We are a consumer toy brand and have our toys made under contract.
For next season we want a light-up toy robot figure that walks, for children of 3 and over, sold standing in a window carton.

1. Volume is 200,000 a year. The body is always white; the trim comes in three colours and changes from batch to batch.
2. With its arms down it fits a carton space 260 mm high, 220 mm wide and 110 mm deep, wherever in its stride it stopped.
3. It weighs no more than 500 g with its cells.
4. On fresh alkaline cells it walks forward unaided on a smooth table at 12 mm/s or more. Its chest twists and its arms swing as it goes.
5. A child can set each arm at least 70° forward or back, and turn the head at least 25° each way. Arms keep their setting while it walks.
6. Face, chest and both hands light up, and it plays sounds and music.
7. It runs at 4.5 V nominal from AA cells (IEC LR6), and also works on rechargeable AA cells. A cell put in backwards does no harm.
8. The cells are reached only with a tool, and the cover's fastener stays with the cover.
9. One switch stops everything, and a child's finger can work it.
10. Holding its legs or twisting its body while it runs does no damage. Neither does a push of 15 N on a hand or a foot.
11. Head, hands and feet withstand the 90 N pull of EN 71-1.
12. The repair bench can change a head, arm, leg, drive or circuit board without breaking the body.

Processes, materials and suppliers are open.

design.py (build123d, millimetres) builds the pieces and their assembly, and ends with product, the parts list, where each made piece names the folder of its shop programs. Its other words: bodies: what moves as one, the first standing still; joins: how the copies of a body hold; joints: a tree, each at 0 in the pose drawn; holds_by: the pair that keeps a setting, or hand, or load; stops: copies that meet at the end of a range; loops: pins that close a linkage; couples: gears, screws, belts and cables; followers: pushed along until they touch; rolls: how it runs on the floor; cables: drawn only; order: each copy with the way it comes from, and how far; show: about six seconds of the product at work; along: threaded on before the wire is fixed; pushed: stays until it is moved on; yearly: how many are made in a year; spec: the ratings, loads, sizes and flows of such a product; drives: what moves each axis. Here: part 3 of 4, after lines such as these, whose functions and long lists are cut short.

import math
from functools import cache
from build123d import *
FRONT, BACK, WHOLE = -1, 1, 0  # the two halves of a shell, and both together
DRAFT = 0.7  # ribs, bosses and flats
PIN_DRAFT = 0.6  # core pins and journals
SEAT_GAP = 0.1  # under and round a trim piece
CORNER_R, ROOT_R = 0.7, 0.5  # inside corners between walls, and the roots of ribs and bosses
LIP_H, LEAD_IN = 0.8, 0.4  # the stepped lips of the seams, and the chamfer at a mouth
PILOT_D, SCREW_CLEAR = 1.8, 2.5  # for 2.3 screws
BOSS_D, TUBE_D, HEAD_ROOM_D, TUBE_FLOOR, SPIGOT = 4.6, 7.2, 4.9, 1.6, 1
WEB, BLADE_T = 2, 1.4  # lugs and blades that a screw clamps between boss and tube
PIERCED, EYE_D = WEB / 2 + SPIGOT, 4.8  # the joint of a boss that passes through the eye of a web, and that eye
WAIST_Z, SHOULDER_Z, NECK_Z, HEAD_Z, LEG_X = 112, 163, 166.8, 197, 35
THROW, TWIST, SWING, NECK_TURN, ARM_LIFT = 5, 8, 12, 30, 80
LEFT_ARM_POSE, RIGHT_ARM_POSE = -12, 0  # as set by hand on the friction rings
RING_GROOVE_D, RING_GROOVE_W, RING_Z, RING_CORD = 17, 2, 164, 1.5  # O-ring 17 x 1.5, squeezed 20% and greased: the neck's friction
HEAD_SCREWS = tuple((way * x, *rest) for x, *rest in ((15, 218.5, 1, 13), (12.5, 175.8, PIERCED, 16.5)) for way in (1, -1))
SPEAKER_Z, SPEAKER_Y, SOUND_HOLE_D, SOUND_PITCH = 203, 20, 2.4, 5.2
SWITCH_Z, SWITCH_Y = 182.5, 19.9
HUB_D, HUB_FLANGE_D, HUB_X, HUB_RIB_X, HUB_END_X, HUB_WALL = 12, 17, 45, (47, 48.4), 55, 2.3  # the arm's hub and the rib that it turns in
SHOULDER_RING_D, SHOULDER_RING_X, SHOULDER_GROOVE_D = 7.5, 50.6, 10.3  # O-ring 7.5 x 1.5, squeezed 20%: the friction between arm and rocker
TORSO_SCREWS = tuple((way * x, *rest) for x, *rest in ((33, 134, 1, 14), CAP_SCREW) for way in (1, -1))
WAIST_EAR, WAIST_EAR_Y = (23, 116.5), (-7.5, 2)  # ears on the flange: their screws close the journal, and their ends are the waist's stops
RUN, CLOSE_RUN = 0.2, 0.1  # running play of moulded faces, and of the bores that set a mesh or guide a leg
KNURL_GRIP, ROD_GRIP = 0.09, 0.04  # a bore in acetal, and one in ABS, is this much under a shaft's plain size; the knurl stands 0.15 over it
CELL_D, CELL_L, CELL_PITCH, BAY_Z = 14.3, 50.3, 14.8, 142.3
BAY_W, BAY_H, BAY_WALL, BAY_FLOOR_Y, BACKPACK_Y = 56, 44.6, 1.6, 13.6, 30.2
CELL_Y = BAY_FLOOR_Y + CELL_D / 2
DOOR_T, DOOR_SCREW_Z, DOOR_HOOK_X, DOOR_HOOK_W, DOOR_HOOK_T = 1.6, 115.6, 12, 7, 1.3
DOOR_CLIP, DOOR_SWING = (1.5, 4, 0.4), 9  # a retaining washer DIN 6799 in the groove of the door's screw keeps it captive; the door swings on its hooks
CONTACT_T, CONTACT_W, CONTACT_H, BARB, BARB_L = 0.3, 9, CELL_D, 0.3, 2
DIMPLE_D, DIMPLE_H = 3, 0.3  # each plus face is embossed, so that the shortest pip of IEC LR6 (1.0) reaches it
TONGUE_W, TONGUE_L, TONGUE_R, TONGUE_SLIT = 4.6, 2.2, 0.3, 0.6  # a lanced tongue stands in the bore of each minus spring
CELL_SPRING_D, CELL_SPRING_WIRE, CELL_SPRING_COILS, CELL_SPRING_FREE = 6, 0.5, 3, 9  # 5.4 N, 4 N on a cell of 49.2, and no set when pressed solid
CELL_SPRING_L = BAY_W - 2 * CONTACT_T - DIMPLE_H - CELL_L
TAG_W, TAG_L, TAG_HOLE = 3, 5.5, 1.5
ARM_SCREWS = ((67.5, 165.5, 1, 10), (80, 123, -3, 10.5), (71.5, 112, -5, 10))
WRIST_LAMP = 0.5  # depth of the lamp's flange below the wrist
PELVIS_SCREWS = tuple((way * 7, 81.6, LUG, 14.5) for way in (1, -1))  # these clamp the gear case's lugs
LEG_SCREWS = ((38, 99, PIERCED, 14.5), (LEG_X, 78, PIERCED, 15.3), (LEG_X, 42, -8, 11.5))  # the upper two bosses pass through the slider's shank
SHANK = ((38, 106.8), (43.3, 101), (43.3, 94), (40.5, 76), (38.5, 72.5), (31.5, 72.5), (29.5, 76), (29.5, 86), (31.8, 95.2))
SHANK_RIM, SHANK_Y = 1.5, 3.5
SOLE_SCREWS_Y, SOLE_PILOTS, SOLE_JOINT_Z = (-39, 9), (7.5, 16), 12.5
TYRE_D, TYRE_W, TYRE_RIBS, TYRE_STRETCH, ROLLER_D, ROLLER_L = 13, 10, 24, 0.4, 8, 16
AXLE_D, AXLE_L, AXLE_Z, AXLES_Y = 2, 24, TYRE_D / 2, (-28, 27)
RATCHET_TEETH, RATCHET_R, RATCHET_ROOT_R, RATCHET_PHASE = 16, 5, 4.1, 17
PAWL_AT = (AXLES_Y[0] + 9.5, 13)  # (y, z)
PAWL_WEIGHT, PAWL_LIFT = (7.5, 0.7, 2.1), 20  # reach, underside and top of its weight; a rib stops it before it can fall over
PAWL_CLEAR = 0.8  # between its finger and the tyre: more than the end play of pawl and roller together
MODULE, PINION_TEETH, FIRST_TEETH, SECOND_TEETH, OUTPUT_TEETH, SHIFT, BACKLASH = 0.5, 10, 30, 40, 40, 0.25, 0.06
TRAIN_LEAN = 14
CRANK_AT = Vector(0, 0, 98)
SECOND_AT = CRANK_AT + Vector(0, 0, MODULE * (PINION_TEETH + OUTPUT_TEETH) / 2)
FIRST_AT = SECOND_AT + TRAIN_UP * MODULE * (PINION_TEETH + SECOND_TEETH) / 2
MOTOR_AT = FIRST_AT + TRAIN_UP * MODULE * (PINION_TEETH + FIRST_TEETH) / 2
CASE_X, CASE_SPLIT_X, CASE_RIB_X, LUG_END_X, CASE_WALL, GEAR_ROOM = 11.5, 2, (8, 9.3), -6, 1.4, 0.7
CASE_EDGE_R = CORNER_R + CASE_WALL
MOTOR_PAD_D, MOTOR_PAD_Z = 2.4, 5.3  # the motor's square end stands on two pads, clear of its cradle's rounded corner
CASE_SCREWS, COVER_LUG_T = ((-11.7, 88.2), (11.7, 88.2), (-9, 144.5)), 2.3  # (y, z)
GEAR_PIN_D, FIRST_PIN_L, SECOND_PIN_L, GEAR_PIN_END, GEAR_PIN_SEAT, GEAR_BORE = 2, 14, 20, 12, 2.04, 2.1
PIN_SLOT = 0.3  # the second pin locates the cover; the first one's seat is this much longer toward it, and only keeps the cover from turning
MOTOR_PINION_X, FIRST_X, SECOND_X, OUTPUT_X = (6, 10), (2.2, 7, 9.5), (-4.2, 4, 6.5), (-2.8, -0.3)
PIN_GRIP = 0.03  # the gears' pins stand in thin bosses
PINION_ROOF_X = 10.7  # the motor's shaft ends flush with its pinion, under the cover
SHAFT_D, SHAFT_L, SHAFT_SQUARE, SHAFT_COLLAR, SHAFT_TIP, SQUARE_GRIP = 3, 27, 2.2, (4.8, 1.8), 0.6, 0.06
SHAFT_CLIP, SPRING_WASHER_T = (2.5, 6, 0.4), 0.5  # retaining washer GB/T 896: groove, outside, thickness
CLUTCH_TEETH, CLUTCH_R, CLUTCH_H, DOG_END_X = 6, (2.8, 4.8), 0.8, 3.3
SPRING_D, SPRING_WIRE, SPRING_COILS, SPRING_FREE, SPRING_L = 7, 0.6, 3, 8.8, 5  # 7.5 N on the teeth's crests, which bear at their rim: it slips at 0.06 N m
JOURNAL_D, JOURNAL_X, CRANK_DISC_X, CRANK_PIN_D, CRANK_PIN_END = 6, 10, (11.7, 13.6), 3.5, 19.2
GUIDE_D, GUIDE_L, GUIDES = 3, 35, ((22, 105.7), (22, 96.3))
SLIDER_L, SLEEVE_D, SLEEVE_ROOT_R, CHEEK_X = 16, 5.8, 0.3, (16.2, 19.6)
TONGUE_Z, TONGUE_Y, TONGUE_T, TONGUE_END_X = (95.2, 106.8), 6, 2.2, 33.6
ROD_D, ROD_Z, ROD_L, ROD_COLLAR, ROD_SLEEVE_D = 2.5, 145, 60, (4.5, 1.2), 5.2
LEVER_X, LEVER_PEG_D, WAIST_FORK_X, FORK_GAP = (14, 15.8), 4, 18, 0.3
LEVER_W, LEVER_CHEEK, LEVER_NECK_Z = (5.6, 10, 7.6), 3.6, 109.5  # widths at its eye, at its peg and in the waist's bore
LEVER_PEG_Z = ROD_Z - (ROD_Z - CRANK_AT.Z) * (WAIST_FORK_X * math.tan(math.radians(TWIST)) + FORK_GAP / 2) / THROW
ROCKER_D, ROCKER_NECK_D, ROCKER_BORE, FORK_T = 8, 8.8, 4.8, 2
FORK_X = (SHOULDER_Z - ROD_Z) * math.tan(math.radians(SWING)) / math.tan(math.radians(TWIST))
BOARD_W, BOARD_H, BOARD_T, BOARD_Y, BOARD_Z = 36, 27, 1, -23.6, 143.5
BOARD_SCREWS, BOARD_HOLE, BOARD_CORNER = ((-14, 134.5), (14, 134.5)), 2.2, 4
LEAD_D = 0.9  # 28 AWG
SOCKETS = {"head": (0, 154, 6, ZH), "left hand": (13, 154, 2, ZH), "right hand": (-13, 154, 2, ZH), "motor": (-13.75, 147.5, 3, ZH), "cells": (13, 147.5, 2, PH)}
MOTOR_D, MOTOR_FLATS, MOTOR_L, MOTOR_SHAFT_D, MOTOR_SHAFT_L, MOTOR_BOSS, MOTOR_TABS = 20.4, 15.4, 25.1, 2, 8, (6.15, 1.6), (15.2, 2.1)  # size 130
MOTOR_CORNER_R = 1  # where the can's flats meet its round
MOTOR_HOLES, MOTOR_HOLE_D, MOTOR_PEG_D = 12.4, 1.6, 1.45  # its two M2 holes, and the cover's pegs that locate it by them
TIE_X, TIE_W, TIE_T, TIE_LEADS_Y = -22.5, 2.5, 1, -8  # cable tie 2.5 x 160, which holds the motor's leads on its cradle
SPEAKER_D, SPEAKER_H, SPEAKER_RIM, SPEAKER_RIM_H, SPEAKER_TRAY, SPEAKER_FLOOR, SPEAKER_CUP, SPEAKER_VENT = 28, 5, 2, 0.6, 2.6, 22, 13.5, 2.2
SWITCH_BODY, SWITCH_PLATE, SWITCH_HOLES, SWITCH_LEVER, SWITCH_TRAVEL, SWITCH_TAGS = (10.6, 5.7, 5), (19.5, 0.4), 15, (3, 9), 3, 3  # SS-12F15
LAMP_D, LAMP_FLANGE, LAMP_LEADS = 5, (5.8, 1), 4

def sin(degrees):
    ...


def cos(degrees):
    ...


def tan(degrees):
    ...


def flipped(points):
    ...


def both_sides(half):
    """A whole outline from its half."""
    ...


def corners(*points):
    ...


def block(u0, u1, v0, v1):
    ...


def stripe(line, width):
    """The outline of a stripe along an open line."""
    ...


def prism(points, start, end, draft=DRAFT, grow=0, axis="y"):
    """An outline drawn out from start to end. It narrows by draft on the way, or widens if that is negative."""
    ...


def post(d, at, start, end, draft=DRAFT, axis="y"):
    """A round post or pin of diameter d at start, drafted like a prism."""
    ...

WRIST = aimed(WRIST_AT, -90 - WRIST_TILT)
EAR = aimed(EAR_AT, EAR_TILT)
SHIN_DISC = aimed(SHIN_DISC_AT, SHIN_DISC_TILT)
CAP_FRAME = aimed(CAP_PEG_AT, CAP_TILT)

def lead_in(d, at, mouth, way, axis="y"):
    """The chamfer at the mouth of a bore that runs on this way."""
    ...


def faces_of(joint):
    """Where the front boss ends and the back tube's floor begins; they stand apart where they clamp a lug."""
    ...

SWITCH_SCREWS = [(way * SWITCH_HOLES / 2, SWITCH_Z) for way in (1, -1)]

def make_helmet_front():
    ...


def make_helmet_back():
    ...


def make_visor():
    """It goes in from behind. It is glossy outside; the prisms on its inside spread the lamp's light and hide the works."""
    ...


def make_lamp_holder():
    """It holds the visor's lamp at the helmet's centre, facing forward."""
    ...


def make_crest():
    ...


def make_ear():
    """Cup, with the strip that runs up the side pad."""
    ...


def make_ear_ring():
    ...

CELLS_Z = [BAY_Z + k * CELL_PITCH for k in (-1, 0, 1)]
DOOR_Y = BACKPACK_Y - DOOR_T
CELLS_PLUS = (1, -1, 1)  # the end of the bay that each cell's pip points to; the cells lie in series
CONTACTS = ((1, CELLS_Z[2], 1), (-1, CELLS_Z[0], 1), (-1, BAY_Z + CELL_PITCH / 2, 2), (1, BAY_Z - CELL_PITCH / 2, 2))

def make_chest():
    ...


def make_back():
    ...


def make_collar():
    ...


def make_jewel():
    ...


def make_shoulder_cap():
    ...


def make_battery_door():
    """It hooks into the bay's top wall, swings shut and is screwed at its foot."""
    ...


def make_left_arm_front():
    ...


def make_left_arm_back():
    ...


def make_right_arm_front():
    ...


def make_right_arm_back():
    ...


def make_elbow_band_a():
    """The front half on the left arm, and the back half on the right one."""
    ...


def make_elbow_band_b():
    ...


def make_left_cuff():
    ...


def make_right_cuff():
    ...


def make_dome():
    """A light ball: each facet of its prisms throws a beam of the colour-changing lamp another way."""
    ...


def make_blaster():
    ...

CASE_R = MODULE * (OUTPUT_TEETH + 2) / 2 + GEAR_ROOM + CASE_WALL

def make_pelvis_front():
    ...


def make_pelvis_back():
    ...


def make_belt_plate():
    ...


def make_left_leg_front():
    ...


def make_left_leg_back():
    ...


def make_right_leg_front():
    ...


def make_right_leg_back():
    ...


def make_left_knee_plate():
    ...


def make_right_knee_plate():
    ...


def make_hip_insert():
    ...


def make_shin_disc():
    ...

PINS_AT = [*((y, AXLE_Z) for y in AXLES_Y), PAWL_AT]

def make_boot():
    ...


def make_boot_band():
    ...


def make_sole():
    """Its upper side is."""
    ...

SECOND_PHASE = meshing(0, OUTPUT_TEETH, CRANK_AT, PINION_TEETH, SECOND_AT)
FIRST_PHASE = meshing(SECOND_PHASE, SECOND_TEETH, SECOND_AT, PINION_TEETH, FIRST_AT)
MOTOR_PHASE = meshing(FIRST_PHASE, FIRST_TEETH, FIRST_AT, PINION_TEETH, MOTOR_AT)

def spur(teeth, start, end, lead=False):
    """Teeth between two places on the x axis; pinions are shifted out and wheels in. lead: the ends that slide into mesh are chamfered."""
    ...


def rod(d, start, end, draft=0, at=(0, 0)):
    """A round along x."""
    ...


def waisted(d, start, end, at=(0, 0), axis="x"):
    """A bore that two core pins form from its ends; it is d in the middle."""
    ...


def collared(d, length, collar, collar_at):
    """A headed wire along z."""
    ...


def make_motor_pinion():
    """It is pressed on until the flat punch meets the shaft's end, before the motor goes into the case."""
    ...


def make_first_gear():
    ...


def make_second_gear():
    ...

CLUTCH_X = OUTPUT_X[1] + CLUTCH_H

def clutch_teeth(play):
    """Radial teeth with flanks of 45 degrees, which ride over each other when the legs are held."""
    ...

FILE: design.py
def make_output_wheel():
    with BuildPart() as wheel:
        add(spur(OUTPUT_TEETH, *OUTPUT_X))
        add(rod(SPRING_D - 2 * SPRING_WIRE - 0.4, OUTPUT_X[0], OUTPUT_X[0] - 2, 2))  # the spring's spigot
        with BuildSketch(Plane.YZ.offset(OUTPUT_X[1])):
            Circle(CLUTCH_R[1])
            Circle(CLUTCH_R[0], mode=Mode.SUBTRACT)
        extrude(amount=CLUTCH_H)
        add(clutch_teeth(0.03), mode=Mode.SUBTRACT)
        add(rod(SHAFT_D + CLOSE_RUN, OUTPUT_X[0] - 2, CLUTCH_X), mode=Mode.SUBTRACT)
    return wheel.part


def make_clutch_dog():
    """It slips freely along the shaft, and is pressed home on the knurled collar, against which the spring holds it."""
    collar, long = SHAFT_COLLAR
    with BuildPart() as dog:
        add([rod(2 * CLUTCH_R[1] + 0.8, CLUTCH_X, CLUTCH_X + 1.5), rod(collar + 3.6, CLUTCH_X + 1.5, DOG_END_X), *clutch_teeth(0)])
        add([rod(SHAFT_D + CLOSE_RUN, CLUTCH_X, DOG_END_X), rod(collar - KNURL_GRIP, DOG_END_X - long, DOG_END_X)], mode=Mode.SUBTRACT)
    return dog.part


def coil(d, wire, length):
    with BuildPart() as spring:
        with BuildSketch():
            Circle(d / 2)
            Circle(d / 2 - wire, mode=Mode.SUBTRACT)
        extrude(amount=length)
    return spring.part


def make_clutch_spring():
    return coil(SPRING_D, SPRING_WIRE, SPRING_L)


SPRING_X = OUTPUT_X[0] - SPRING_L
SHAFT_CLIP_X = SPRING_X - SPRING_WASHER_T - SHAFT_CLIP[2]
SHAFT_GROOVE_X = (SHAFT_CLIP_X, SHAFT_CLIP_X + SHAFT_CLIP[2] + SEAT_GAP)


def make_crank_shaft():
    """The clutch is held between its collar and its retaining washer. Its square ends clock the eccentrics, which are pressed up to their shoulders."""
    (collar, long), end = SHAFT_COLLAR, SHAFT_L / 2
    with BuildPart() as shaft:
        Cylinder(SHAFT_D / 2, SHAFT_L)
        chamfer(shaft.edges().filter_by(GeomType.CIRCLE), SHAFT_TIP)
        with BuildSketch(Plane.XY.offset(JOURNAL_X), Plane.XY.offset(-end)):
            Circle(SHAFT_D)
            Rectangle(SHAFT_SQUARE, SHAFT_SQUARE, mode=Mode.SUBTRACT)
        extrude(amount=end - JOURNAL_X, mode=Mode.SUBTRACT)
        add(post(collar, (0, 0), DOG_END_X - long, DOG_END_X, 0, "z"))
        chamfer(shaft.edges().filter_by(GeomType.CIRCLE).sort_by(SortBy.RADIUS)[-2:], RUN)
        with BuildSketch(Plane.XY.offset(SHAFT_GROOVE_X[0])):
            Circle(SHAFT_D)
            Circle(SHAFT_CLIP[0] / 2, mode=Mode.SUBTRACT)
        extrude(amount=SHAFT_GROOVE_X[1] - SHAFT_GROOVE_X[0], mode=Mode.SUBTRACT)
    return shaft.part


def make_eccentric():
    with BuildPart() as eccentric:
        add(rod(JOURNAL_D, JOURNAL_X, CRANK_DISC_X[0]))
        add(rod(2 * THROW + CRANK_PIN_D + 1.5, *CRANK_DISC_X))
        add(rod(CRANK_PIN_D, CRANK_DISC_X[1], CRANK_PIN_END, at=(0, THROW)))
        chamfer(eccentric.edges().group_by(Axis.X)[0] + eccentric.edges().group_by(Axis.X)[-1], 0.3)
        with BuildSketch(Plane.YZ.offset(JOURNAL_X)):
            Rectangle(SHAFT_SQUARE - SQUARE_GRIP, SHAFT_SQUARE - SQUARE_GRIP)
        extrude(amount=CRANK_DISC_X[1] - JOURNAL_X, mode=Mode.SUBTRACT)
    return eccentric.part


def across(point):
    return point.Y, point.Z


def gear_room(grow):
    """The outline round the three wheels."""
    with BuildSketch() as room:
        with Locations(across((CRANK_AT + SECOND_AT) / 2)):
            SlotCenterToCenter(SECOND_AT.Z - CRANK_AT.Z, 2 * (CASE_R - CASE_WALL + grow), rotation=90)
        with Locations(across(FIRST_AT)):
            Circle(MODULE * (FIRST_TEETH + 2) / 2 + GEAR_ROOM + grow)
        fillet(room.vertices(Select.LAST).filter_by_position(Axis.Y, SECOND_AT.Z + 1, FIRST_AT.Z), CASE_EDGE_R - grow)
    return room.sketch


def motor_outline(grow):
    with BuildSketch() as can:
        Circle(MOTOR_D / 2 + grow)
        Rectangle(2 * MOTOR_D, MOTOR_FLATS + 2 * grow, mode=Mode.INTERSECT)
        fillet(can.vertices().filter_by(lambda corner: abs(corner.Y) > MOTOR_FLATS / 4), MOTOR_CORNER_R + grow)
    return can.sketch


def case_lugs():
    """Lugs for the screws and the cross rod, each tied to the wall next to it."""
    with BuildSketch() as lugs:
        for at in CASE_SCREWS:
            toward = Vector(across(CRANK_AT)) if at[1] < CRANK_AT.Z else Vector(at[0], MOTOR_AT.Z)
            with Locations(Vector(at) + (toward - Vector(at)).normalized() * 1.7):
                SlotCenterToCenter(3.4, BOSS_D + 0.1, rotation=math.degrees(math.atan2(toward.Y - at[1], toward.X - at[0])))
        with Locations((0, ROD_Z)):
            Circle(ROD_SLEEVE_D / 2 + 0.4)
        with Locations((0, ROD_Z - 3.3)):
            Rectangle(4, 3)
    return lugs.sketch


def drawn(sketch, start, end, draft=DRAFT, edge=0):
    """An outline across the gearbox, drawn out along x with draft; edge is the radius round its end."""
    with BuildPart() as part:
        with BuildSketch(Plane.YZ.offset(start)):
            add(sketch)
        extrude(amount=end - start, taper=draft)
        if edge:
            fillet(part.faces().sort_by(Axis.X)[-1 if end > start else 0].edges(), edge)
    return part.part


def case_ear(way):
    """The forked lug that a pelvis screw clamps."""
    x, z = PELVIS_SCREWS[0][:2]
    with BuildPart() as ear:
        add(prism(block(-WEB / 2, WEB / 2, z - 2.7, CRANK_AT.Z - CASE_R + 0.7), CASE_SPLIT_X, way * (x + 3), 0.5, axis="x"))
        with BuildSketch(Plane.XZ):
            with Locations((way * (x + 3), z)):
                SlotCenterToCenter(6, SCREW_CLEAR)
        extrude(amount=WEB, both=True, mode=Mode.SUBTRACT)
    return ear.part


MOTOR_END_X = CASE_SPLIT_X - MOTOR_L
CRADLE_FLOOR_X = MOTOR_END_X - CORNER_R


def make_gear_case():
    """The deep half, with the cradle for a size 130 motor."""
    floor, cradle = -CASE_X + CASE_WALL, Pos(across(MOTOR_AT))
    with BuildPart() as case:
        add(drawn(gear_room(CASE_WALL), CASE_SPLIT_X, -CASE_X, edge=CASE_EDGE_R))
        add(drawn(cradle * motor_outline(CASE_WALL + 0.25), CASE_SPLIT_X, CRADLE_FLOOR_X - 1.3, edge=CASE_EDGE_R))
        add([drawn(lug, CASE_SPLIT_X, LUG_END_X) for lug in case_lugs().faces()])
        add(case_ear(-1))
        with BuildPart(mode=Mode.SUBTRACT) as room:
            add(drawn(gear_room(0), CASE_SPLIT_X, floor, edge=CORNER_R))
            add(rod(4.4, SECOND_X[0] - RUN, -CASE_X, -DRAFT, across(SECOND_AT)), mode=Mode.SUBTRACT)
            fillet(room.edges(Select.NEW), ROOT_R)
            add(drawn(cradle * motor_outline(CASE_WALL + 0.2), CASE_SPLIT_X, -CASE_X, -PIN_DRAFT), mode=Mode.SUBTRACT)
            add(rod(4.4, CASE_SPLIT_X, -CASE_X, -DRAFT, across(FIRST_AT)), mode=Mode.SUBTRACT)
        add(drawn(cradle * motor_outline(0.28), CASE_SPLIT_X, CRADLE_FLOOR_X, edge=CORNER_R), mode=Mode.SUBTRACT)
        add([rod(MOTOR_PAD_D, MOTOR_END_X, CRADLE_FLOOR_X, -30, (MOTOR_AT.Y, MOTOR_AT.Z + way * MOTOR_PAD_Z)) for way in (1, -1)])
        with BuildSketch(Plane.YZ.offset(MOTOR_END_X)):  # the terminals stand out here
            with Locations(across(MOTOR_AT)):
                SlotOverall(MOTOR_D - 1.5, MOTOR_BOSS[0] + 1)
        extrude(amount=-3, mode=Mode.SUBTRACT)
        for at, long, mouth in ((FIRST_AT, FIRST_PIN_L, CASE_SPLIT_X), (SECOND_AT, SECOND_PIN_L, SECOND_X[0] - RUN)):  # the gears' pins are pressed in
            add([rod(GEAR_PIN_D - PIN_GRIP, GEAR_PIN_END - long, mouth, at=across(at)), lead_in(GEAR_PIN_D - 0.2, across(at), mouth, -1, "x")], mode=Mode.SUBTRACT)
        add(rod(JOURNAL_D + CLOSE_RUN, floor, -CASE_X, at=across(CRANK_AT)), mode=Mode.SUBTRACT)
        add(waisted(ROD_D - ROD_GRIP, LUG_END_X, CASE_SPLIT_X, (0, ROD_Z)), mode=Mode.SUBTRACT)
        add([rod(PILOT_D, CASE_SPLIT_X, LUG_END_X, PIN_DRAFT, at) for at in CASE_SCREWS], mode=Mode.SUBTRACT)
    return case.part


COVER_FLANGE_X, COVER_LUG_X = CASE_SPLIT_X + CASE_WALL, CASE_SPLIT_X + COVER_LUG_T
PINION_ROOM = MODULE * (PINION_TEETH + 2) / 2 + 1


def pinion_room(grow):
    with BuildSketch() as room:
        with Locations(across(MOTOR_AT)):
            Circle(PINION_ROOM + grow)
    return room.sketch

def make_gear_cover():
    roof, pin_end, thrust = CASE_X - CASE_WALL, GEAR_PIN_END + RUN, FIRST_X[2] + RUN
    with BuildPart() as cover:
        add(drawn(gear_room(CASE_WALL), CASE_SPLIT_X, CASE_X, edge=CASE_EDGE_R))
        add([rod(4.4, CASE_X, pin_end + 1, DRAFT, across(at)) for at in (FIRST_AT, SECOND_AT)])
        fillet(cover.edges().filter_by(GeomType.CIRCLE).filter_by(lambda edge: edge.is_closed).group_by(Axis.X)[0], ROOT_R)
        add(drawn(pinion_room(CASE_WALL), CASE_SPLIT_X, PINION_ROOF_X + CASE_WALL, edge=CASE_EDGE_R))
        with BuildSketch(Plane.YZ.offset(CASE_SPLIT_X)):  # this holds the motor in
            with Locations(across(MOTOR_AT)):
                add(motor_outline(CASE_WALL + 0.25))
        extrude(amount=CASE_WALL)
        add([drawn(lug, CASE_SPLIT_X, COVER_LUG_X) for lug in case_lugs().faces()])
        add(rod(ROD_SLEEVE_D, COVER_FLANGE_X, LEVER_X[0] - RUN, PIN_DRAFT, (0, ROD_Z)))
        add(prism(stripe(((-0.8, ROD_Z - 1.8), across(MOTOR_AT + Vector(0, 2, 4.4))), CASE_WALL + 0.3), COVER_FLANGE_X, CASE_X - 0.5, axis="x"))  # web under the sleeve
        add([rod(MOTOR_PEG_D, CASE_SPLIT_X, CASE_SPLIT_X - 1.4, 2, (MOTOR_AT.Y + way * MOTOR_HOLES / 2, MOTOR_AT.Z)) for way in (1, -1)])
        add(case_ear(1))
        with BuildPart(mode=Mode.SUBTRACT) as room:
            add([drawn(gear_room(0), CASE_SPLIT_X, roof, edge=CORNER_R), drawn(pinion_room(0), CASE_SPLIT_X, PINION_ROOF_X, edge=CORNER_R)])
            add(rod(4.4, SECOND_X[2] + RUN, CASE_X, -DRAFT, across(SECOND_AT)), mode=Mode.SUBTRACT)
            fillet(room.edges(Select.NEW), ROOT_R)
            add(rod(4.4, thrust, roof, -45, across(FIRST_AT)), mode=Mode.SUBTRACT)
        add(rod(GEAR_PIN_SEAT, pin_end, SECOND_X[2], -PIN_DRAFT, across(SECOND_AT)), mode=Mode.SUBTRACT)
        with BuildSketch(Plane.YZ.offset(pin_end)):
            with Locations(across(FIRST_AT)):
                SlotCenterToCenter(PIN_SLOT, GEAR_PIN_SEAT, rotation=90 + TRAIN_LEAN)
        extrude(amount=thrust - pin_end, taper=-PIN_DRAFT, mode=Mode.SUBTRACT)
        add([lead_in(GEAR_PIN_SEAT, across(at), mouth, 1, "x") for at, mouth in ((FIRST_AT, thrust), (SECOND_AT, SECOND_X[2] + RUN))], mode=Mode.SUBTRACT)
        add(rod(JOURNAL_D + CLOSE_RUN, roof, CASE_X, at=across(CRANK_AT)), mode=Mode.SUBTRACT)
        add(rod(ROD_D + 0.15, LEVER_X[0], CASE_SPLIT_X, -PIN_DRAFT, (0, ROD_Z)), mode=Mode.SUBTRACT)
        add([rod(SCREW_CLEAR, CASE_SPLIT_X, COVER_LUG_X, at=at) for at in CASE_SCREWS], mode=Mode.SUBTRACT)
    return cover.part


# ---------------------------------------------------------------- linkage

ROD_COLLAR_X = LEVER_X[1] + RUN


def make_cross_rod():
    """Its collar keeps the waist lever on."""
    return collared(ROD_D, ROD_L, ROD_COLLAR, ROD_COLLAR_X)


def make_waist_lever():
    """It hangs on the cross rod, and the left crank pin runs in its slot."""
    crank = CRANK_AT.Z - ROD_Z
    with BuildPart() as lever:
        with BuildSketch(Plane.YZ.offset(LEVER_X[0])):
            Circle(LEVER_W[0] / 2 + 0.3)
            edge = [(wide / 2, z - ROD_Z) for wide, z in zip((*LEVER_W, LEVER_W[-1]), (ROD_Z, LEVER_PEG_Z, LEVER_NECK_Z, CRANK_AT.Z))]
            Polygon(*flipped(edge), *edge[::-1], align=None)
            with Locations((0, crank)):
                SlotCenterToCenter(2 * THROW + 0.4, CRANK_PIN_D + RUN + 2 * LEVER_CHEEK, rotation=90)
                SlotCenterToCenter(2 * THROW + 0.4, CRANK_PIN_D + RUN, rotation=90, mode=Mode.SUBTRACT)
            Circle((ROD_D + RUN) / 2, mode=Mode.SUBTRACT)
        extrude(amount=LEVER_X[1] - LEVER_X[0])
        add(rod(LEVER_PEG_D, LEVER_X[1], WAIST_FORK_X + 2, at=(0, LEVER_PEG_Z - ROD_Z)))
        chamfer(lever.edges().group_by(Axis.X)[-1], 0.3)
    return lever.part


def cross_slot(reach=0):
    """The crank pin comes down into it through a flared mouth."""
    half, mouth = (CRANK_PIN_D + RUN) / 2, CRANK_AT.Z + THROW + 1.2
    edge = corners((half, CRANK_AT.Z - 12), (half, mouth), (half + LEAD_IN, mouth + 2 * LEAD_IN), (half + LEAD_IN, CRANK_AT.Z + 12))
    return prism(both_sides(edge), CHEEK_X[1], CHEEK_X[0] - reach, -0.5, axis="x")


def make_leg_slider():
    """A yoke for the crank pin on two guide sleeves. Its tongue runs on down the thigh as a shank, which two of the leg's bosses pierce."""
    (x, high), (_, low) = GUIDES
    reach, shank = THROW + CRANK_PIN_D / 2 + 0.3, corners((x, TONGUE_Z[1]), *SHANK, (x, TONGUE_Z[0]))
    with BuildPart() as slider:
        for side in (FRONT, BACK):
            add([post(SLEEVE_D, at, 0, side * SLIDER_L / 2) for at in GUIDES])
            add(prism(block(CHEEK_X[0], CHEEK_X[1] + 1.4, CRANK_AT.Z - reach, CRANK_AT.Z + reach), 0, side * 3.8))
            add(prism(block(x - 1.1, x + 0.8, low, high), 0, side * (TONGUE_Y + 1)))
            for z in (TONGUE_Z[0], TONGUE_Z[1] - TONGUE_T):
                add(prism(block(x, TONGUE_END_X, z, z + TONGUE_T), 0, side * TONGUE_Y, 0.5))
            pocket = prism(corners((x - 1, TONGUE_Z[1]), *SHANK, (x - 1, TONGUE_Z[0])), side * WEB / 2, side * SHANK_Y, -0.5, -SHANK_RIM)
            add(prism(shank, 0, side * SHANK_Y, 0.5) - pocket)
        add([post(EYE_D, screw[:2], -WEB / 2, WEB / 2, 0) for screw in LEG_SCREWS[:2]], mode=Mode.SUBTRACT)
        for at in GUIDES:  # the bores have no draft, so that the leg cannot cock on its rods
            add(post(GUIDE_D + CLOSE_RUN, at, -SLIDER_L / 2, SLIDER_L / 2, 0), mode=Mode.SUBTRACT)
            add([lead_in(GUIDE_D + CLOSE_RUN, at, side * SLIDER_L / 2, -side) for side in (FRONT, BACK)], mode=Mode.SUBTRACT)
        add(cross_slot(1), mode=Mode.SUBTRACT)
    return slider.part


def make_shoulder_rocker():
    """A hollow shaft for the hand's leads, with a fork that straddles the cross rod."""
    arm, face = SHOULDER_Z - ROD_Z, FORK_X + FORK_T / 2
    with BuildPart() as rocker:
        with BuildSketch(Plane.YZ.offset(face)):
            Circle(ROCKER_NECK_D / 2 + 1)
            with Locations((0, -(arm + 3) / 2)):
                RectangleRounded(ROD_D + 4.5, arm + 3, 1.5)
            with Locations((0, -arm - 3)):
                SlotCenterToCenter(7, ROD_D + 2 * FORK_GAP, rotation=90, mode=Mode.SUBTRACT)
        extrude(amount=-FORK_T)
        add([rod(ROCKER_NECK_D, face, HUB_X, PIN_DRAFT), rod(ROCKER_D + SEAT_GAP, HUB_X, HUB_END_X, PIN_DRAFT)])
        chamfer(rocker.edges().group_by(Axis.X)[-1], 0.4)
        add(rod(ROCKER_BORE, HUB_END_X, face - FORK_T, -PIN_DRAFT), mode=Mode.SUBTRACT)
    return rocker.part


# ---------------------------------------------------------------- rollers and pawls


def polar(r, angle):
    """(y, z) at an angle from the top toward the heel."""
    return r * sin(angle), r * cos(angle)


def make_roller():
    pitch = 360 / RATCHET_TEETH
    with BuildPart() as roller:
        add([rod(ROLLER_D + 0.2, TYRE_W / 2, -TYRE_W / 2, DRAFT), rod(6, ROLLER_L / 2, -ROLLER_L / 2, 1)])
        with BuildSketch(Plane.YZ.offset(TYRE_W / 2)):  # ratchet
            teeth = [((RATCHET_R, a - 3), (RATCHET_R, a), (RATCHET_ROOT_R, a)) for a in (RATCHET_PHASE + k * pitch for k in range(RATCHET_TEETH))]
            Polygon(*[polar(*p) for tooth in teeth for p in tooth][::-1], align=None)
        extrude(amount=(ROLLER_L - TYRE_W) / 2 - 0.4)
        add(waisted(AXLE_D + RUN, -ROLLER_L / 2, ROLLER_L / 2), mode=Mode.SUBTRACT)
    return roller.part


def make_tyre():
    with BuildPart() as tyre:
        with BuildSketch(Plane.YZ.offset(-TYRE_W / 2)):
            Circle(TYRE_D / 2)
            with PolarLocations(TYRE_D / 2, TYRE_RIBS, start_angle=180 / TYRE_RIBS):
                Circle(0.35, mode=Mode.SUBTRACT)
            Circle((ROLLER_D - TYRE_STRETCH) / 2, mode=Mode.SUBTRACT)
        extrude(amount=TYRE_W)
    return tyre.part


def make_pawl():
    """It lies on the ratchet by its weight, and blocks the roller from turning backward. Its pin is not greased."""
    hub, (reach, under, top) = 2.2, PAWL_WEIGHT
    foot, crest = Vector(polar(RATCHET_ROOT_R, RATCHET_PHASE)), Vector(polar(RATCHET_R, RATCHET_PHASE + 360 / RATCHET_TEETH - 3))
    tip = foot + (crest - foot) * 0.1 - Vector(PAWL_AT[0] - AXLES_Y[0], PAWL_AT[1] - AXLE_Z)
    with BuildPart() as pawl:
        with BuildSketch(Plane.YZ.offset(ROLLER_L / 2)):
            Circle(hub)
            Polygon(tip, (-1, -hub + 0.6), (0, top), (-reach, top), (-reach, under), tip + Vector(0.3, 1), align=None)
        extrude(amount=-(ROLLER_L - TYRE_W) / 2 + PAWL_CLEAR)
        add(rod(2 * hub, TYRE_W / 2 + PAWL_CLEAR, -ROLLER_L / 2, PIN_DRAFT))
        add(prism(block(-reach, 0, under, top), TYRE_W / 2 + PAWL_CLEAR, -TYRE_W / 2, PIN_DRAFT, axis="x"))  # weight, over the tyre
        add(waisted(AXLE_D + RUN, -ROLLER_L / 2, ROLLER_L / 2), mode=Mode.SUBTRACT)
    return pawl.part


# ---------------------------------------------------------------- contacts and board


TONGUE_ROOT = CONTACT_H / 2 + TONGUE_R + CONTACT_T / 2
TONGUE_ARC = math.pi / 2 * (TONGUE_R + 0.38 * CONTACT_T)


def tongue_slit(x):
    """The U that frees a contact's tongue, in the flat."""
    a, b, low = TONGUE_W / 2, TONGUE_W / 2 + TONGUE_SLIT, TONGUE_ROOT - TONGUE_L
    top = TONGUE_ROOT + 0.3
    return [(x - b, top), (x - b, low - TONGUE_SLIT), (x + b, low - TONGUE_SLIT), (x + b, top), (x + a, top), (x + a, low), (x - a, low), (x - a, top)]


def contact_outline(cells):
    """Corners (x, y, radius) of a contact in the flat. Its barbs bite into its slot, either way up; a single one has a solder tag."""
    half, tag, middle = (CONTACT_W + (cells - 1) * CELL_PITCH) / 2, TAG_W / 2, CONTACT_H / 2
    edge = [(half, 0, 0.8), (half, middle - BARB_L / 2, 0.3), (half + BARB, middle, 0.3), (half, middle + BARB_L / 2, 0.3), (half, CONTACT_H, 0.8)]
    plate = [*edge, *flipped(edge[::-1])]
    return plate + ([(-tag, 0, 0.3), (-tag, -TAG_L, 0.8), (tag, -TAG_L, 0.8), (tag, 0, 0.3)] if cells == 1 else [])


def contact_hole(cells):
    return (0, TAG_W / 2 - TAG_L) if cells == 1 else (0, CONTACT_H / 2)


def contact(cells, tongues, dimples):
    """A plate for one or two cells, with a tongue at each x where a spring stands, and a dimple at each x where a pip bears."""
    points, centre = contact_outline(cells), Vector(TONGUE_ROOT, CONTACT_T + TONGUE_R)
    with BuildPart() as plate:
        with BuildSketch() as flat:
            Polygon(*[p[:2] for p in points], align=None)
            for x, y, radius in points:
                fillet(flat.vertices().sort_by_distance((x, y, 0))[0], radius)
            for x in tongues:
                Polygon(*tongue_slit(x), align=None, mode=Mode.SUBTRACT)
                with Locations((x, TONGUE_ROOT - TONGUE_L / 2)):
                    Rectangle(TONGUE_W, TONGUE_L, mode=Mode.SUBTRACT)
            with Locations(contact_hole(cells)):
                Circle(TAG_HOLE / 2, mode=Mode.SUBTRACT)
        extrude(amount=CONTACT_T)
        for x in tongues:
            with BuildSketch(Plane.YZ.offset(x)):
                with BuildLine():
                    inner, outer = ([centre - Vector(sin(angle), cos(angle)) * r for angle in (0, 45, 90)] for r in (TONGUE_R, TONGUE_R + CONTACT_T))
                    run = Vector(0, TONGUE_L - TONGUE_ARC)
                    ThreePointArc(*inner)
                    Polyline(inner[2], inner[2] + run, outer[2] + run, outer[2])
                    ThreePointArc(*outer)
                    Line(outer[0], inner[0])
                make_face()
            extrude(amount=TONGUE_W / 2, both=True)
        for x in dimples:
            for face, mode in ((CONTACT_T, Mode.ADD), (0, Mode.SUBTRACT)):
                add(post(DIMPLE_D + 2 * DIMPLE_H, (x, CONTACT_H / 2), face, face + DIMPLE_H, 45, "z"), mode=mode)
    return plate.part


PLUS_CONTACT, END_CONTACT, BRIDGE_CONTACT = (1, (), (0,)), (1, (0,), ()), (2, (CELL_PITCH / 2,), (-CELL_PITCH / 2,))


def make_plus_contact():
    return contact(*PLUS_CONTACT)


def make_end_contact():
    return contact(*END_CONTACT)


def make_bridge_contact():
    return contact(*BRIDGE_CONTACT)


def make_cell_spring():
    return coil(CELL_SPRING_D, CELL_SPRING_WIRE, CELL_SPRING_L)


def on_board(x, z):
    """The board's own x and y of a place in the chest."""
    return x, BOARD_Z - z


def pins_of(name):
    ways, series = SOCKETS[name][2:]
    return [(k - (ways - 1) / 2) * series[0] for k in range(ways)]


def make_board():
    with BuildPart() as board:
        with BuildSketch():
            RectangleRounded(BOARD_W, BOARD_H, BOARD_CORNER)
            with Locations(*[on_board(*at) for at in BOARD_SCREWS]):
                Circle(BOARD_HOLE / 2, mode=Mode.SUBTRACT)
            for name, (x, z, ways, series) in SOCKETS.items():
                with Locations(*[on_board(x + pin, z) for pin in pins_of(name)]):
                    Circle(series[4] / 2, mode=Mode.SUBTRACT)
        extrude(amount=BOARD_T)
    return board.part


# ---------------------------------------------------------------- bought parts

BASE = (Align.CENTER, Align.CENTER, Align.MIN)
TOP = (Align.CENTER, Align.CENTER, Align.MAX)


def tapping_screw(d, length):
    head, high = 1.9 * d, 0.83 * d
    with BuildPart() as screw:
        with BuildSketch(Plane.XZ):
            Polygon((0, -length), (0.1 * d, -length), (d / 2, 0.8 * d - length), (d / 2, 0), (head / 2, 0), (head / 2, 0.58 * high), (head / 3, high), (0, high), align=None)
        revolve(axis=Axis.Z)
        with BuildSketch(Plane.XY.offset(high)):  # cross recess
            Rectangle(d, 0.25 * d)
            Rectangle(0.25 * d, d)
        extrude(amount=-0.55 * high, mode=Mode.SUBTRACT)
    return screw.part


def make_screw():
    return tapping_screw(2.3, 8)


def make_long_screw():
    return tapping_screw(2.3, 10)


def make_small_screw():
    return tapping_screw(2, 5)


def make_door_screw():
    """A captive screw: plain under its head, with a groove for the retaining washer."""
    groove, outside, thick = DOOR_CLIP
    with BuildPart() as screw:
        add(make_screw())
        with BuildSketch(Plane.XY.offset(SEAT_GAP - DOOR_T)):
            Circle(outside / 2)
            Circle(groove / 2, mode=Mode.SUBTRACT)
        extrude(amount=-thick - 2 * SEAT_GAP, mode=Mode.SUBTRACT)
    return screw.part


def dowel(d, length):
    with BuildPart() as pin:
        Cylinder(d / 2, length, align=BASE)
        chamfer(pin.edges().filter_by(GeomType.CIRCLE), d / 10)
    return pin.part


def make_first_pin():
    return dowel(GEAR_PIN_D, FIRST_PIN_L)


def make_second_pin():
    return dowel(GEAR_PIN_D, SECOND_PIN_L)


def make_axle():
    return dowel(AXLE_D, AXLE_L)


def make_guide_rod():
    return dowel(GUIDE_D, GUIDE_L)


def washer(bore, outside, thick):
    with BuildPart() as ring:
        Cylinder(outside / 2, thick, align=BASE)
        Cylinder(bore / 2, thick, align=BASE, mode=Mode.SUBTRACT)
    return ring.part


def make_spring_washer():
    return washer(3.2, 7, SPRING_WASHER_T)  # ISO 7089 M3


def retaining_washer(groove, outside, thick):
    """An E-ring; its mouth opens toward +x."""
    with BuildPart() as clip:
        add(washer(groove, outside, thick))
        Box(outside, 0.9 * groove, thick, align=(Align.MIN, Align.CENTER, Align.MIN), mode=Mode.SUBTRACT)
    return clip.part


def make_door_washer():
    return retaining_washer(*DOOR_CLIP)


def make_shaft_clip():
    return retaining_washer(*SHAFT_CLIP)


CRADLE_WALL = CASE_WALL + 0.25 - (CASE_SPLIT_X - TIE_X - TIE_W) * tan(DRAFT)
TIE_LEADS_Z = MOTOR_AT.Z + MOTOR_FLATS / 2 + CRADLE_WALL + LEAD_D / 2


def make_cable_tie():
    """Closed round the motor's cradle and its two leads, with its head underneath."""
    low = MOTOR_AT.Z - MOTOR_FLATS / 2 - CRADLE_WALL
    with BuildPart() as tie:
        for grow, mode in ((TIE_T, Mode.ADD), (0, Mode.SUBTRACT)):
            with BuildSketch(Plane.YZ.offset(TIE_X)):
                with Locations(across(MOTOR_AT)):
                    add(motor_outline(CRADLE_WALL + grow))
                with Locations((TIE_LEADS_Y, TIE_LEADS_Z - LEAD_D / 2 + grow - 0.5)):
                    Trapezoid(6.4 + grow, LEAD_D + 0.55, 35, align=(Align.CENTER, Align.MIN))
            extrude(amount=TIE_W, mode=mode)
        with Locations((TIE_X + TIE_W / 2, MOTOR_AT.Y, low - 0.1)):
            Box(4.7, 5, 3.6, align=TOP)
    return tie.part


def o_ring(bore):
    with BuildPart() as ring:
        Torus((bore + RING_CORD) / 2, RING_CORD / 2)
    return ring.part


def make_neck_ring():
    return o_ring(RING_GROOVE_D)


def make_shoulder_ring():
    return o_ring(SHOULDER_RING_D)


def make_cell():
    with BuildPart() as cell:
        Cylinder(CELL_D / 2, CELL_L - 1.2, align=BASE)
        fillet(cell.edges().filter_by(GeomType.CIRCLE), 0.5)
        Cylinder(2.55, CELL_L, align=BASE)
    return cell.part


def make_lamp():
    with BuildPart() as lamp:
        Cylinder(LAMP_D / 2, 8.6, align=BASE)
        fillet(lamp.edges().sort_by(Axis.Z)[-1], LAMP_D / 2 - 0.1)
        Cylinder(LAMP_FLANGE[0] / 2, LAMP_FLANGE[1], align=BASE)
        with GridLocations(2.54, 0, 2, 1):
            Box(0.5, 0.5, LAMP_LEADS, align=TOP)
    return lamp.part


def make_motor():
    boss_d, boss_h = MOTOR_BOSS
    with BuildPart() as motor:
        with BuildSketch():
            add(motor_outline(0))
        extrude(amount=-MOTOR_L)
        fillet(motor.faces().sort_by(Axis.Z)[-1].edges(), 0.8)
        Cylinder(boss_d / 2, boss_h, align=BASE)
        Cylinder(MOTOR_SHAFT_D / 2 + 0.02, 2 * boss_h + 4, mode=Mode.SUBTRACT)
        with GridLocations(MOTOR_HOLES, 0, 2, 1):
            Cylinder(MOTOR_HOLE_D / 2, 2, align=TOP, mode=Mode.SUBTRACT)
        with Locations((0, 0, -MOTOR_L)):
            Cylinder(boss_d / 2, MOTOR_TABS[1], align=TOP)
            with GridLocations(MOTOR_TABS[0], 0, 2, 1):
                Box(0.4, 2, MOTOR_TABS[1], align=TOP)
    return motor.part


def make_motor_shaft():
    with BuildPart() as shaft:
        with Locations((0, 0, MOTOR_SHAFT_L)):
            Cylinder(MOTOR_SHAFT_D / 2, MOTOR_SHAFT_L + MOTOR_BOSS[1] + 1.9, align=TOP)
        chamfer(shaft.edges().group_by(Axis.Z)[-1], 0.2)
    return shaft.part


def make_capacitor():
    """A disc whose leads are bent out to the motor's terminals."""
    with BuildPart() as capacitor:
        with Locations((0, -3.5, 0)):
            Cylinder(2.2, 1.8, align=TOP)
        fillet(capacitor.edges().filter_by(GeomType.CIRCLE), 0.6)
        with BuildSketch():
            for way in (1, -1):
                with BuildLine(mode=Mode.PRIVATE) as wire:
                    Line((way, -3.2), (way * (MOTOR_TABS[0] / 2 + 0.3), 0))
                SlotArc(wire.wire(), 0.5)
        extrude(amount=-0.5)
    return capacitor.part


def make_speaker_basket():
    a, b, g = SPEAKER_D / 2 - SPEAKER_RIM - 0.8, SPEAKER_FLOOR / 2, -SPEAKER_RIM_H
    with BuildPart() as basket:
        with BuildSketch(Plane.XZ):
            Polygon((0, -SPEAKER_TRAY), (b, -SPEAKER_TRAY), (a, g), (SPEAKER_D / 2, g), (SPEAKER_D / 2, g - 0.5), (a + 0.5, g - 0.5),
                    (b + 0.4, -SPEAKER_TRAY - 0.5), (0, -SPEAKER_TRAY - 0.5), align=None)
        revolve(axis=Axis.Z)
        with PolarLocations((SPEAKER_CUP + SPEAKER_FLOOR) / 4, 6):
            Cylinder(SPEAKER_VENT / 2, 100, mode=Mode.SUBTRACT)
        with Locations((0, 0, -SPEAKER_H)):
            Cylinder(SPEAKER_CUP / 2, SPEAKER_H - SPEAKER_TRAY, align=BASE)  # the magnet in its cup
        fillet(basket.edges().group_by(Axis.Z)[0], 0.5)
    return basket.part


def make_speaker_cone():
    a, g, c = SPEAKER_D / 2 - SPEAKER_RIM, -SPEAKER_RIM_H, SPEAKER_CUP * 0.36
    roll, low = 0.07 * SPEAKER_D, -SPEAKER_TRAY + 0.6
    with BuildPart() as cone:
        with BuildSketch(Plane.XZ):  # rim, roll, cone and dome
            with BuildLine():
                for up in (0, 0.25):
                    Line((a - 0.02, g + up), (a - 0.8, g + up))
                    ThreePointArc((a - 0.8, g + up), (a - 0.8 - roll / 2, g + up + 0.1 * roll), (a - 0.8 - roll, g + up))
                    Line((a - 0.8 - roll, g + up), (c, low + up))
                    ThreePointArc((c, low + up), (c / 2, low + up + 0.19 * c), (0, low + up + 0.25 * c))
                Line((a - 0.02, g), (a - 0.02, g + 0.25))
                Line((0, low + 0.25 * c), (0, low + 0.25 * c + 0.25))
            make_face()
        revolve(axis=Axis.Z)
    return cone.part


def make_speaker_gasket():
    with BuildPart() as gasket:
        Cylinder(SPEAKER_D / 2, SPEAKER_RIM_H, align=TOP)
        Cylinder(SPEAKER_D / 2 - SPEAKER_RIM, SPEAKER_RIM_H, align=TOP, mode=Mode.SUBTRACT)
    return gasket.part


SPEAKER_PADS = [(way * SPEAKER_CUP * 0.1, -(SPEAKER_FLOOR + SPEAKER_CUP) / 4, -SPEAKER_TRAY - 1.1) for way in (1, -1)]


def make_speaker_terminals():
    with BuildPart() as terminals:
        with Locations((0, SPEAKER_PADS[0][1], -SPEAKER_TRAY - 0.5)):
            Box(SPEAKER_CUP * 0.38, (SPEAKER_FLOOR - SPEAKER_CUP) / 2 - 0.6, 0.6, align=TOP)
        with Locations(*SPEAKER_PADS):
            Cylinder(1.1, 0.2, align=TOP)
    return terminals.part


def make_switch_body():
    with BuildPart() as body:
        Box(*SWITCH_BODY, align=TOP)
        Box(SWITCH_PLATE[0], SWITCH_BODY[1], SWITCH_PLATE[1], align=TOP)
        Box(SWITCH_LEVER[0] + SWITCH_TRAVEL + 0.1, SWITCH_LEVER[0] + 0.1, 2, align=TOP, mode=Mode.SUBTRACT)
        with GridLocations(SWITCH_HOLES, 0, 2, 1):
            Cylinder(1.1, 2, mode=Mode.SUBTRACT)
        with Locations((0, 0, -SWITCH_BODY[2])):
            with GridLocations(SWITCH_TRAVEL, 0, 3, 1):
                Box(0.4, 1.6, SWITCH_TAGS, align=TOP)
    return body.part


def make_switch_lever():
    with BuildPart() as lever:
        with Locations((-SWITCH_TRAVEL / 2, 0, -1.95)):
            Box(SWITCH_LEVER[0], SWITCH_LEVER[0], SWITCH_LEVER[1] + 1.95, align=BASE)
    return lever.part


def socket(name):
    ways, (pitch, wide, high, *_) = SOCKETS[name][2:]
    long = (ways + 1) * pitch
    with BuildPart() as header:
        Box(long, wide, high, align=BASE)
        with Locations((0, 0, 1.2)):
            Box(long - 0.9, wide - 0.9, high, align=BASE, mode=Mode.SUBTRACT)
            Box(0.8, wide, high, align=(Align.CENTER, Align.MIN, Align.MIN), mode=Mode.SUBTRACT)  # keyway
        with GridLocations(pitch, 0, ways, 1):
            Cylinder(0.25, BOARD_T + 0.8, align=TOP)
    return header.part


def plug(name):
    ways, (pitch, wide, _, high, _) = SOCKETS[name][2:]
    with BuildPart() as housing:
        with Locations((0, 0, 1.2)):
            Box((ways + 1) * pitch - 0.87, wide - 0.87, high - 1.2, align=BASE)
            Box(0.7, wide / 2, high - 1.2, align=(Align.CENTER, Align.MIN, Align.MIN))  # key
    return housing.part


def make_socket():
    return socket("left hand")


def make_plug():
    return plug("left hand")


def make_head_socket():
    return socket("head")


def make_head_plug():
    return plug("head")


def make_motor_socket():
    return socket("motor")


def make_motor_plug():
    return plug("motor")


def make_supply_socket():
    return socket("cells")


def make_supply_plug():
    return plug("cells")


# ---------------------------------------------------------------- places

HERE, TURNED = Location(), Rot(0, 0, 180)
TO_X, TO_BACK, TO_FRONT = Rot(0, 90, 0), Rot(-90, 0, 0), Rot(90, 0, 0)  # these lay a piece's z that way
SIDES = (HERE, TURNED)  # left, then right
ARMS = [Pos(0, 0, SHOULDER_Z) * Rot(pose, 0, 0) * Pos(0, 0, -SHOULDER_Z) for pose in (LEFT_ARM_POSE, RIGHT_ARM_POSE)]
WRISTS = [arm * side * WRIST.location for arm, side in zip(ARMS, SIDES)]
BOOTS = (Pos(LEG_X, 0, 0), Pos(-LEG_X, 0, 0))
MOTOR_PLACE = Plane(MOTOR_AT + Vector(CASE_SPLIT_X, 0, 0), x_dir=(0, 1, 0), z_dir=(1, 0, 0)).location
BOARD_PLACE = Pos(0, BOARD_Y, BOARD_Z) * TO_BACK
SPEAKER_PLACE = Pos(0, SPEAKER_Y, SPEAKER_Z) * TO_BACK * TURNED
SWITCH_PLACE = Pos(0, SWITCH_Y, SWITCH_Z) * TO_BACK
LAMP_PLACES = [Pos(0, WEB / 2 + LAMP_FLANGE[1], HEAD_Z) * TO_FRONT, *(wrist * Pos(0, 0, WRIST_LAMP) for wrist in WRISTS)]
SOCKET_PLACES = {name: Pos(x, BOARD_Y + BOARD_T, z) * TO_BACK for name, (x, z, *_) in SOCKETS.items()}
CONTACT_PLACES = [Plane((end * BAY_W / 2, BAY_FLOOR_Y, z), x_dir=(0, 0, end), z_dir=(-end, 0, 0)).location for end, z, cells in CONTACTS]
CONTACT_PLACES[2] *= Pos(0, CONTACT_H, 0) * TURNED  # this bridge stands the other way up, with its spring at the upper cell
CELL_PLACES = [Pos(plus * (BAY_W / 2 - CONTACT_T - DIMPLE_H - CELL_L), CELL_Y, z) * Rot(0, plus * 90, 0) for plus, z in zip(CELLS_PLUS, CELLS_Z)]
CELL_SPRING_PLACES = [place * Pos(x, CONTACT_H / 2, CONTACT_T) for place, (cells, (x,), dimples) in zip(CONTACT_PLACES[1:], (END_CONTACT, BRIDGE_CONTACT, BRIDGE_CONTACT))]


def from_behind(screws, way=1):
    return [Pos(way * x, faces_of(joint)[1] + TUBE_FLOOR, z) * TO_BACK for x, z, joint, _ in screws]


if __name__ == "__main__":
    screw, long_screw, small_screw, lamp, axle = make_screw(), make_long_screw(), make_small_screw(), make_lamp(), make_axle()
    ear, ear_ring, shoulder_cap, band_a, band_b = make_ear(), make_ear_ring(), make_shoulder_cap(), make_elbow_band_a(), make_elbow_band_b()
    hip_insert, shin_disc, boot, boot_band, sole = make_hip_insert(), make_shin_disc(), make_boot(), make_boot_band(), make_sole()
    eccentric, slider, rocker, guide_rod = make_eccentric(), make_leg_slider(), make_shoulder_rocker(), make_guide_rod()
    roller, tyre, pawl, cell, cell_spring, bridge_contact = make_roller(), make_tyre(), make_pawl(), make_cell(), make_cell_spring(), make_bridge_contact()
    small_socket, small_plug, shoulder_ring = make_socket(), make_plug(), make_shoulder_ring()
    assembly = Compound(children=[
        HERE * make_pelvis_front(),  # Pelvis front-1
        HERE * make_pelvis_back(),  # Pelvis back-1
        HERE * make_belt_plate(),  # Belt plate-1
        *[place * long_screw for place in from_behind(PELVIS_SCREWS)],  # Pelvis screw
        *[Pos(way * WAIST_EAR[0], WAIST_EAR_Y[1], WAIST_EAR[1]) * TO_BACK * screw for way in (1, -1)],  # Waist screw
        *[Pos(way * x, -GUIDE_L / 2, z) * TO_BACK * guide_rod for way in (1, -1) for x, z in GUIDES],  # Guide rod
        HERE * make_gear_case(),  # Gear case-1
        HERE * make_gear_cover(),  # Gear cover-1
        *[Pos(COVER_LUG_X, *at) * TO_X * long_screw for at in CASE_SCREWS],  # Case screw
        Pos(GEAR_PIN_END - FIRST_PIN_L, *across(FIRST_AT)) * TO_X * make_first_pin(),  # First pin-1
        Pos(GEAR_PIN_END - SECOND_PIN_L, *across(SECOND_AT)) * TO_X * make_second_pin(),  # Second pin-1
        MOTOR_PLACE * make_motor(),  # Motor-1
        MOTOR_PLACE * make_motor_shaft(),  # Motor shaft-1
        MOTOR_PLACE * Pos(0, 0, -MOTOR_L - MOTOR_TABS[1]) * make_capacitor(),  # Capacitor-1
        HERE * make_cable_tie(),  # Cable tie-1
        Pos(MOTOR_AT) * Rot(MOTOR_PHASE, 0, 0) * make_motor_pinion(),  # Motor pinion-1
        Pos(FIRST_AT) * Rot(FIRST_PHASE, 0, 0) * make_first_gear(),  # First gear-1
        Pos(SECOND_AT) * Rot(SECOND_PHASE, 0, 0) * make_second_gear(),  # Second gear-1
        Pos(CRANK_AT) * make_output_wheel(),  # Output wheel-1
        Pos(CRANK_AT) * make_clutch_dog(),  # Clutch dog-1
        Pos(SPRING_X, 0, CRANK_AT.Z) * TO_X * make_clutch_spring(),  # Clutch spring-1
        Pos(SPRING_X - SPRING_WASHER_T, 0, CRANK_AT.Z) * TO_X * make_spring_washer(),  # Spring washer-1
        Pos(SHAFT_CLIP_X, 0, CRANK_AT.Z) * TO_X * make_shaft_clip(),  # Shaft clip-1
        Pos(CRANK_AT) * TO_X * make_crank_shaft(),  # Crank shaft-1
        *[Pos(CRANK_AT) * Rot(0, turn, 0) * eccentric for turn in (0, 180)],  # Eccentric
        Pos(0, 0, ROD_Z) * TO_X * make_cross_rod(),  # Cross rod-1
        Pos(0, 0, ROD_Z) * make_waist_lever(),  # Waist lever-1
        *[side * slider for side in SIDES],  # Leg slider
        HERE * make_left_leg_front(),  # Left leg front-1
        HERE * make_left_leg_back(),  # Left leg back-1
        HERE * make_right_leg_front(),  # Right leg front-1
        HERE * make_right_leg_back(),  # Right leg back-1
        *[place * long_screw for way in (1, -1) for place in from_behind(LEG_SCREWS[:2], way)],  # Hip screw
        *[place * screw for way in (1, -1) for place in from_behind(LEG_SCREWS[2:], way)],  # Leg screw
        HERE * make_left_knee_plate(),  # Left knee plate-1
        HERE * make_right_knee_plate(),  # Right knee plate-1
        *[side * hip_insert for side in SIDES],  # Hip insert
        *[side * SHIN_DISC.location * shin_disc for side in SIDES],  # Shin disc
        *[place * boot for place in BOOTS],  # Boot
        *[place * boot_band for place in BOOTS],  # Boot band
        *[place * sole for place in BOOTS],  # Sole
        *[place * Pos(0, y, SOLE_JOINT_Z - TUBE_FLOOR) * Rot(180, 0, 0) * screw for place in BOOTS for y in SOLE_SCREWS_Y],  # Sole screw

        *[place * Pos(-AXLE_L / 2, *at) * TO_X * axle for place in BOOTS for at in PINS_AT],  # Axle
        *[place * Pos(0, y, AXLE_Z) * roller for place in BOOTS for y in AXLES_Y],  # Roller
        *[place * Pos(0, y, AXLE_Z) * tyre for place in BOOTS for y in AXLES_Y],  # Tyre
        *[place * Pos(0, *PAWL_AT) * pawl for place in BOOTS],  # Pawl
        HERE * make_chest(),  # Chest-1
        HERE * make_back(),  # Back-1
        *[place * screw for place in from_behind(TORSO_SCREWS[:2])],  # Torso screw
        *[place * long_screw for place in from_behind(TORSO_SCREWS[2:])],  # Cap screw
        HERE * make_collar(),  # Collar-1
        HERE * make_jewel(),  # Jewel-1
        *[side * CAP_FRAME.location * shoulder_cap for side in SIDES],  # Shoulder cap
        BOARD_PLACE * make_board(),  # Board-1
        *[Pos(x, BOARD_Y + BOARD_T, z) * TO_BACK * small_screw for x, z in BOARD_SCREWS],  # Board screw
        SOCKET_PLACES["head"] * make_head_socket(),  # Head socket-1
        SOCKET_PLACES["head"] * make_head_plug(),  # Head plug-1
        SOCKET_PLACES["motor"] * make_motor_socket(),  # Motor socket-1
        SOCKET_PLACES["motor"] * make_motor_plug(),  # Motor plug-1
        SOCKET_PLACES["cells"] * make_supply_socket(),  # Supply socket-1
        SOCKET_PLACES["cells"] * make_supply_plug(),  # Supply plug-1
        *[SOCKET_PLACES[name] * small_socket for name in ("left hand", "right hand")],  # Socket
        *[SOCKET_PLACES[name] * small_plug for name in ("left hand", "right hand")],  # Plug
        CONTACT_PLACES[0] * make_plus_contact(),  # Plus contact-1
        CONTACT_PLACES[1] * make_end_contact(),  # End contact-1
        *[place * bridge_contact for place in CONTACT_PLACES[2:]],  # Bridge contact
        *[place * cell_spring for place in CELL_SPRING_PLACES],  # Cell spring
        *[place * cell for place in CELL_PLACES],  # Cell
        HERE * make_battery_door(),  # Battery door-1
        Pos(0, BACKPACK_Y, DOOR_SCREW_Z) * TO_BACK * make_door_screw(),  # Door screw-1
        Pos(0, DOOR_Y - DOOR_CLIP[2], DOOR_SCREW_Z) * TO_BACK * make_door_washer(),  # Door washer-1
        HERE * make_helmet_front(),  # Helmet front-1
        HERE * make_helmet_back(),  # Helmet back-1
        *[place * screw for place in from_behind(HEAD_SCREWS)],  # Head screw
        HERE * make_visor(),  # Visor-1
        HERE * make_crest(),  # Crest-1
        *[side * EAR.location * ear for side in SIDES],  # Ear
        *[side * EAR.location * ear_ring for side in SIDES],  # Ear ring
        Pos(0, 0, RING_Z) * make_neck_ring(),  # Neck ring-1
        SPEAKER_PLACE * make_speaker_basket(),  # Speaker basket-1
        SPEAKER_PLACE * make_speaker_cone(),  # Speaker cone-1
        SPEAKER_PLACE * make_speaker_gasket(),  # Speaker gasket-1
        SPEAKER_PLACE * make_speaker_terminals(),  # Speaker terminals-1
        SWITCH_PLACE * make_switch_body(),  # Switch-1
        SWITCH_PLACE * make_switch_lever(),  # Switch lever-1
        *[Pos(x, SWITCH_Y - SWITCH_PLATE[1], z) * TO_FRONT * small_screw for x, z in SWITCH_SCREWS],  # Switch screw
        HERE * make_lamp_holder(),  # Lamp holder-1
        LAMP_PLACES[0] * lamp,  # Visor lamp-1
        ARMS[0] * make_left_arm_front(),  # Left arm front-1
        ARMS[0] * make_left_arm_back(),  # Left arm back-1
        ARMS[1] * make_right_arm_front(),  # Right arm front-1
        ARMS[1] * make_right_arm_back(),  # Right arm back-1
        *[arm * place * screw for arm, way in zip(ARMS, (1, -1)) for place in from_behind(ARM_SCREWS, way)],  # Arm screw
        *[Pos(0, 0, SHOULDER_Z) * side * rocker for side in SIDES],  # Shoulder rocker
        *[side * Pos(SHOULDER_RING_X, 0, SHOULDER_Z) * TO_X * shoulder_ring for side in SIDES],  # Shoulder ring
        *[arm * side * band_a for arm, side in zip(ARMS, SIDES)],  # Elbow band A
        *[arm * side * band_b for arm, side in zip(ARMS, SIDES[::-1])],  # Elbow band B
        WRISTS[0] * make_left_cuff(),  # Left cuff-1
        WRISTS[0] * make_blaster(),  # Blaster-1
        WRISTS[1] * make_right_cuff(),  # Right cuff-1
        WRISTS[1] * make_dome(),  # Dome-1
        *[place * lamp for place in LAMP_PLACES[1:]],  # Hand lamp
    ])


# ---------------------------------------------------------------- product

X, Y, Z = Vector(1, 0, 0), Vector(0, 1, 0), Vector(0, 0, 1)
WHITE, RED, BLUE, NATURAL = "white plastic", "#d81e1e plastic", "#1418c8 clear plastic", "#ece8dc plastic"
HANDS = ("Left", "Right")


def copies(name, *numbers):
    return [f"{name}-{k}" for k in numbers]


def share(name, count, k):
    """The copies on the left (k = 0) or the right (k = 1), where each side has count."""
    return copies(name, *range(k * count + 1, (k + 1) * count + 1))


def made(material, finish, *names, **more):
    return {name: {"folder": name.lower().replace(" ", "_"), "material": material, "finish": finish, **more} for name in names}


def bought(what, *names, **more):
    return {name: {"bought": what, **more} for name in names}


def hinge(name, on, moves, at, axis, **more):
    return {"name": name, "type": "hinge", "on": on, "moves": moves, "at": at, "axis": axis, **more}


def slot(body, pin, at):
    """A pin along x in an upright slot."""
    return {"between": [body, pin], "type": "slot", "at": at, "axis": X, "along": Z}


def put(names, way=None, travel=30, **more):
    return {"put": [names] if isinstance(names, str) else names, **({"from": way, "travel": travel} if way else {}), **more}


def group(name, *steps):
    return {"group": name, "steps": list(steps)}


def point(place, *at):
    return (place * Pos(*at)).position
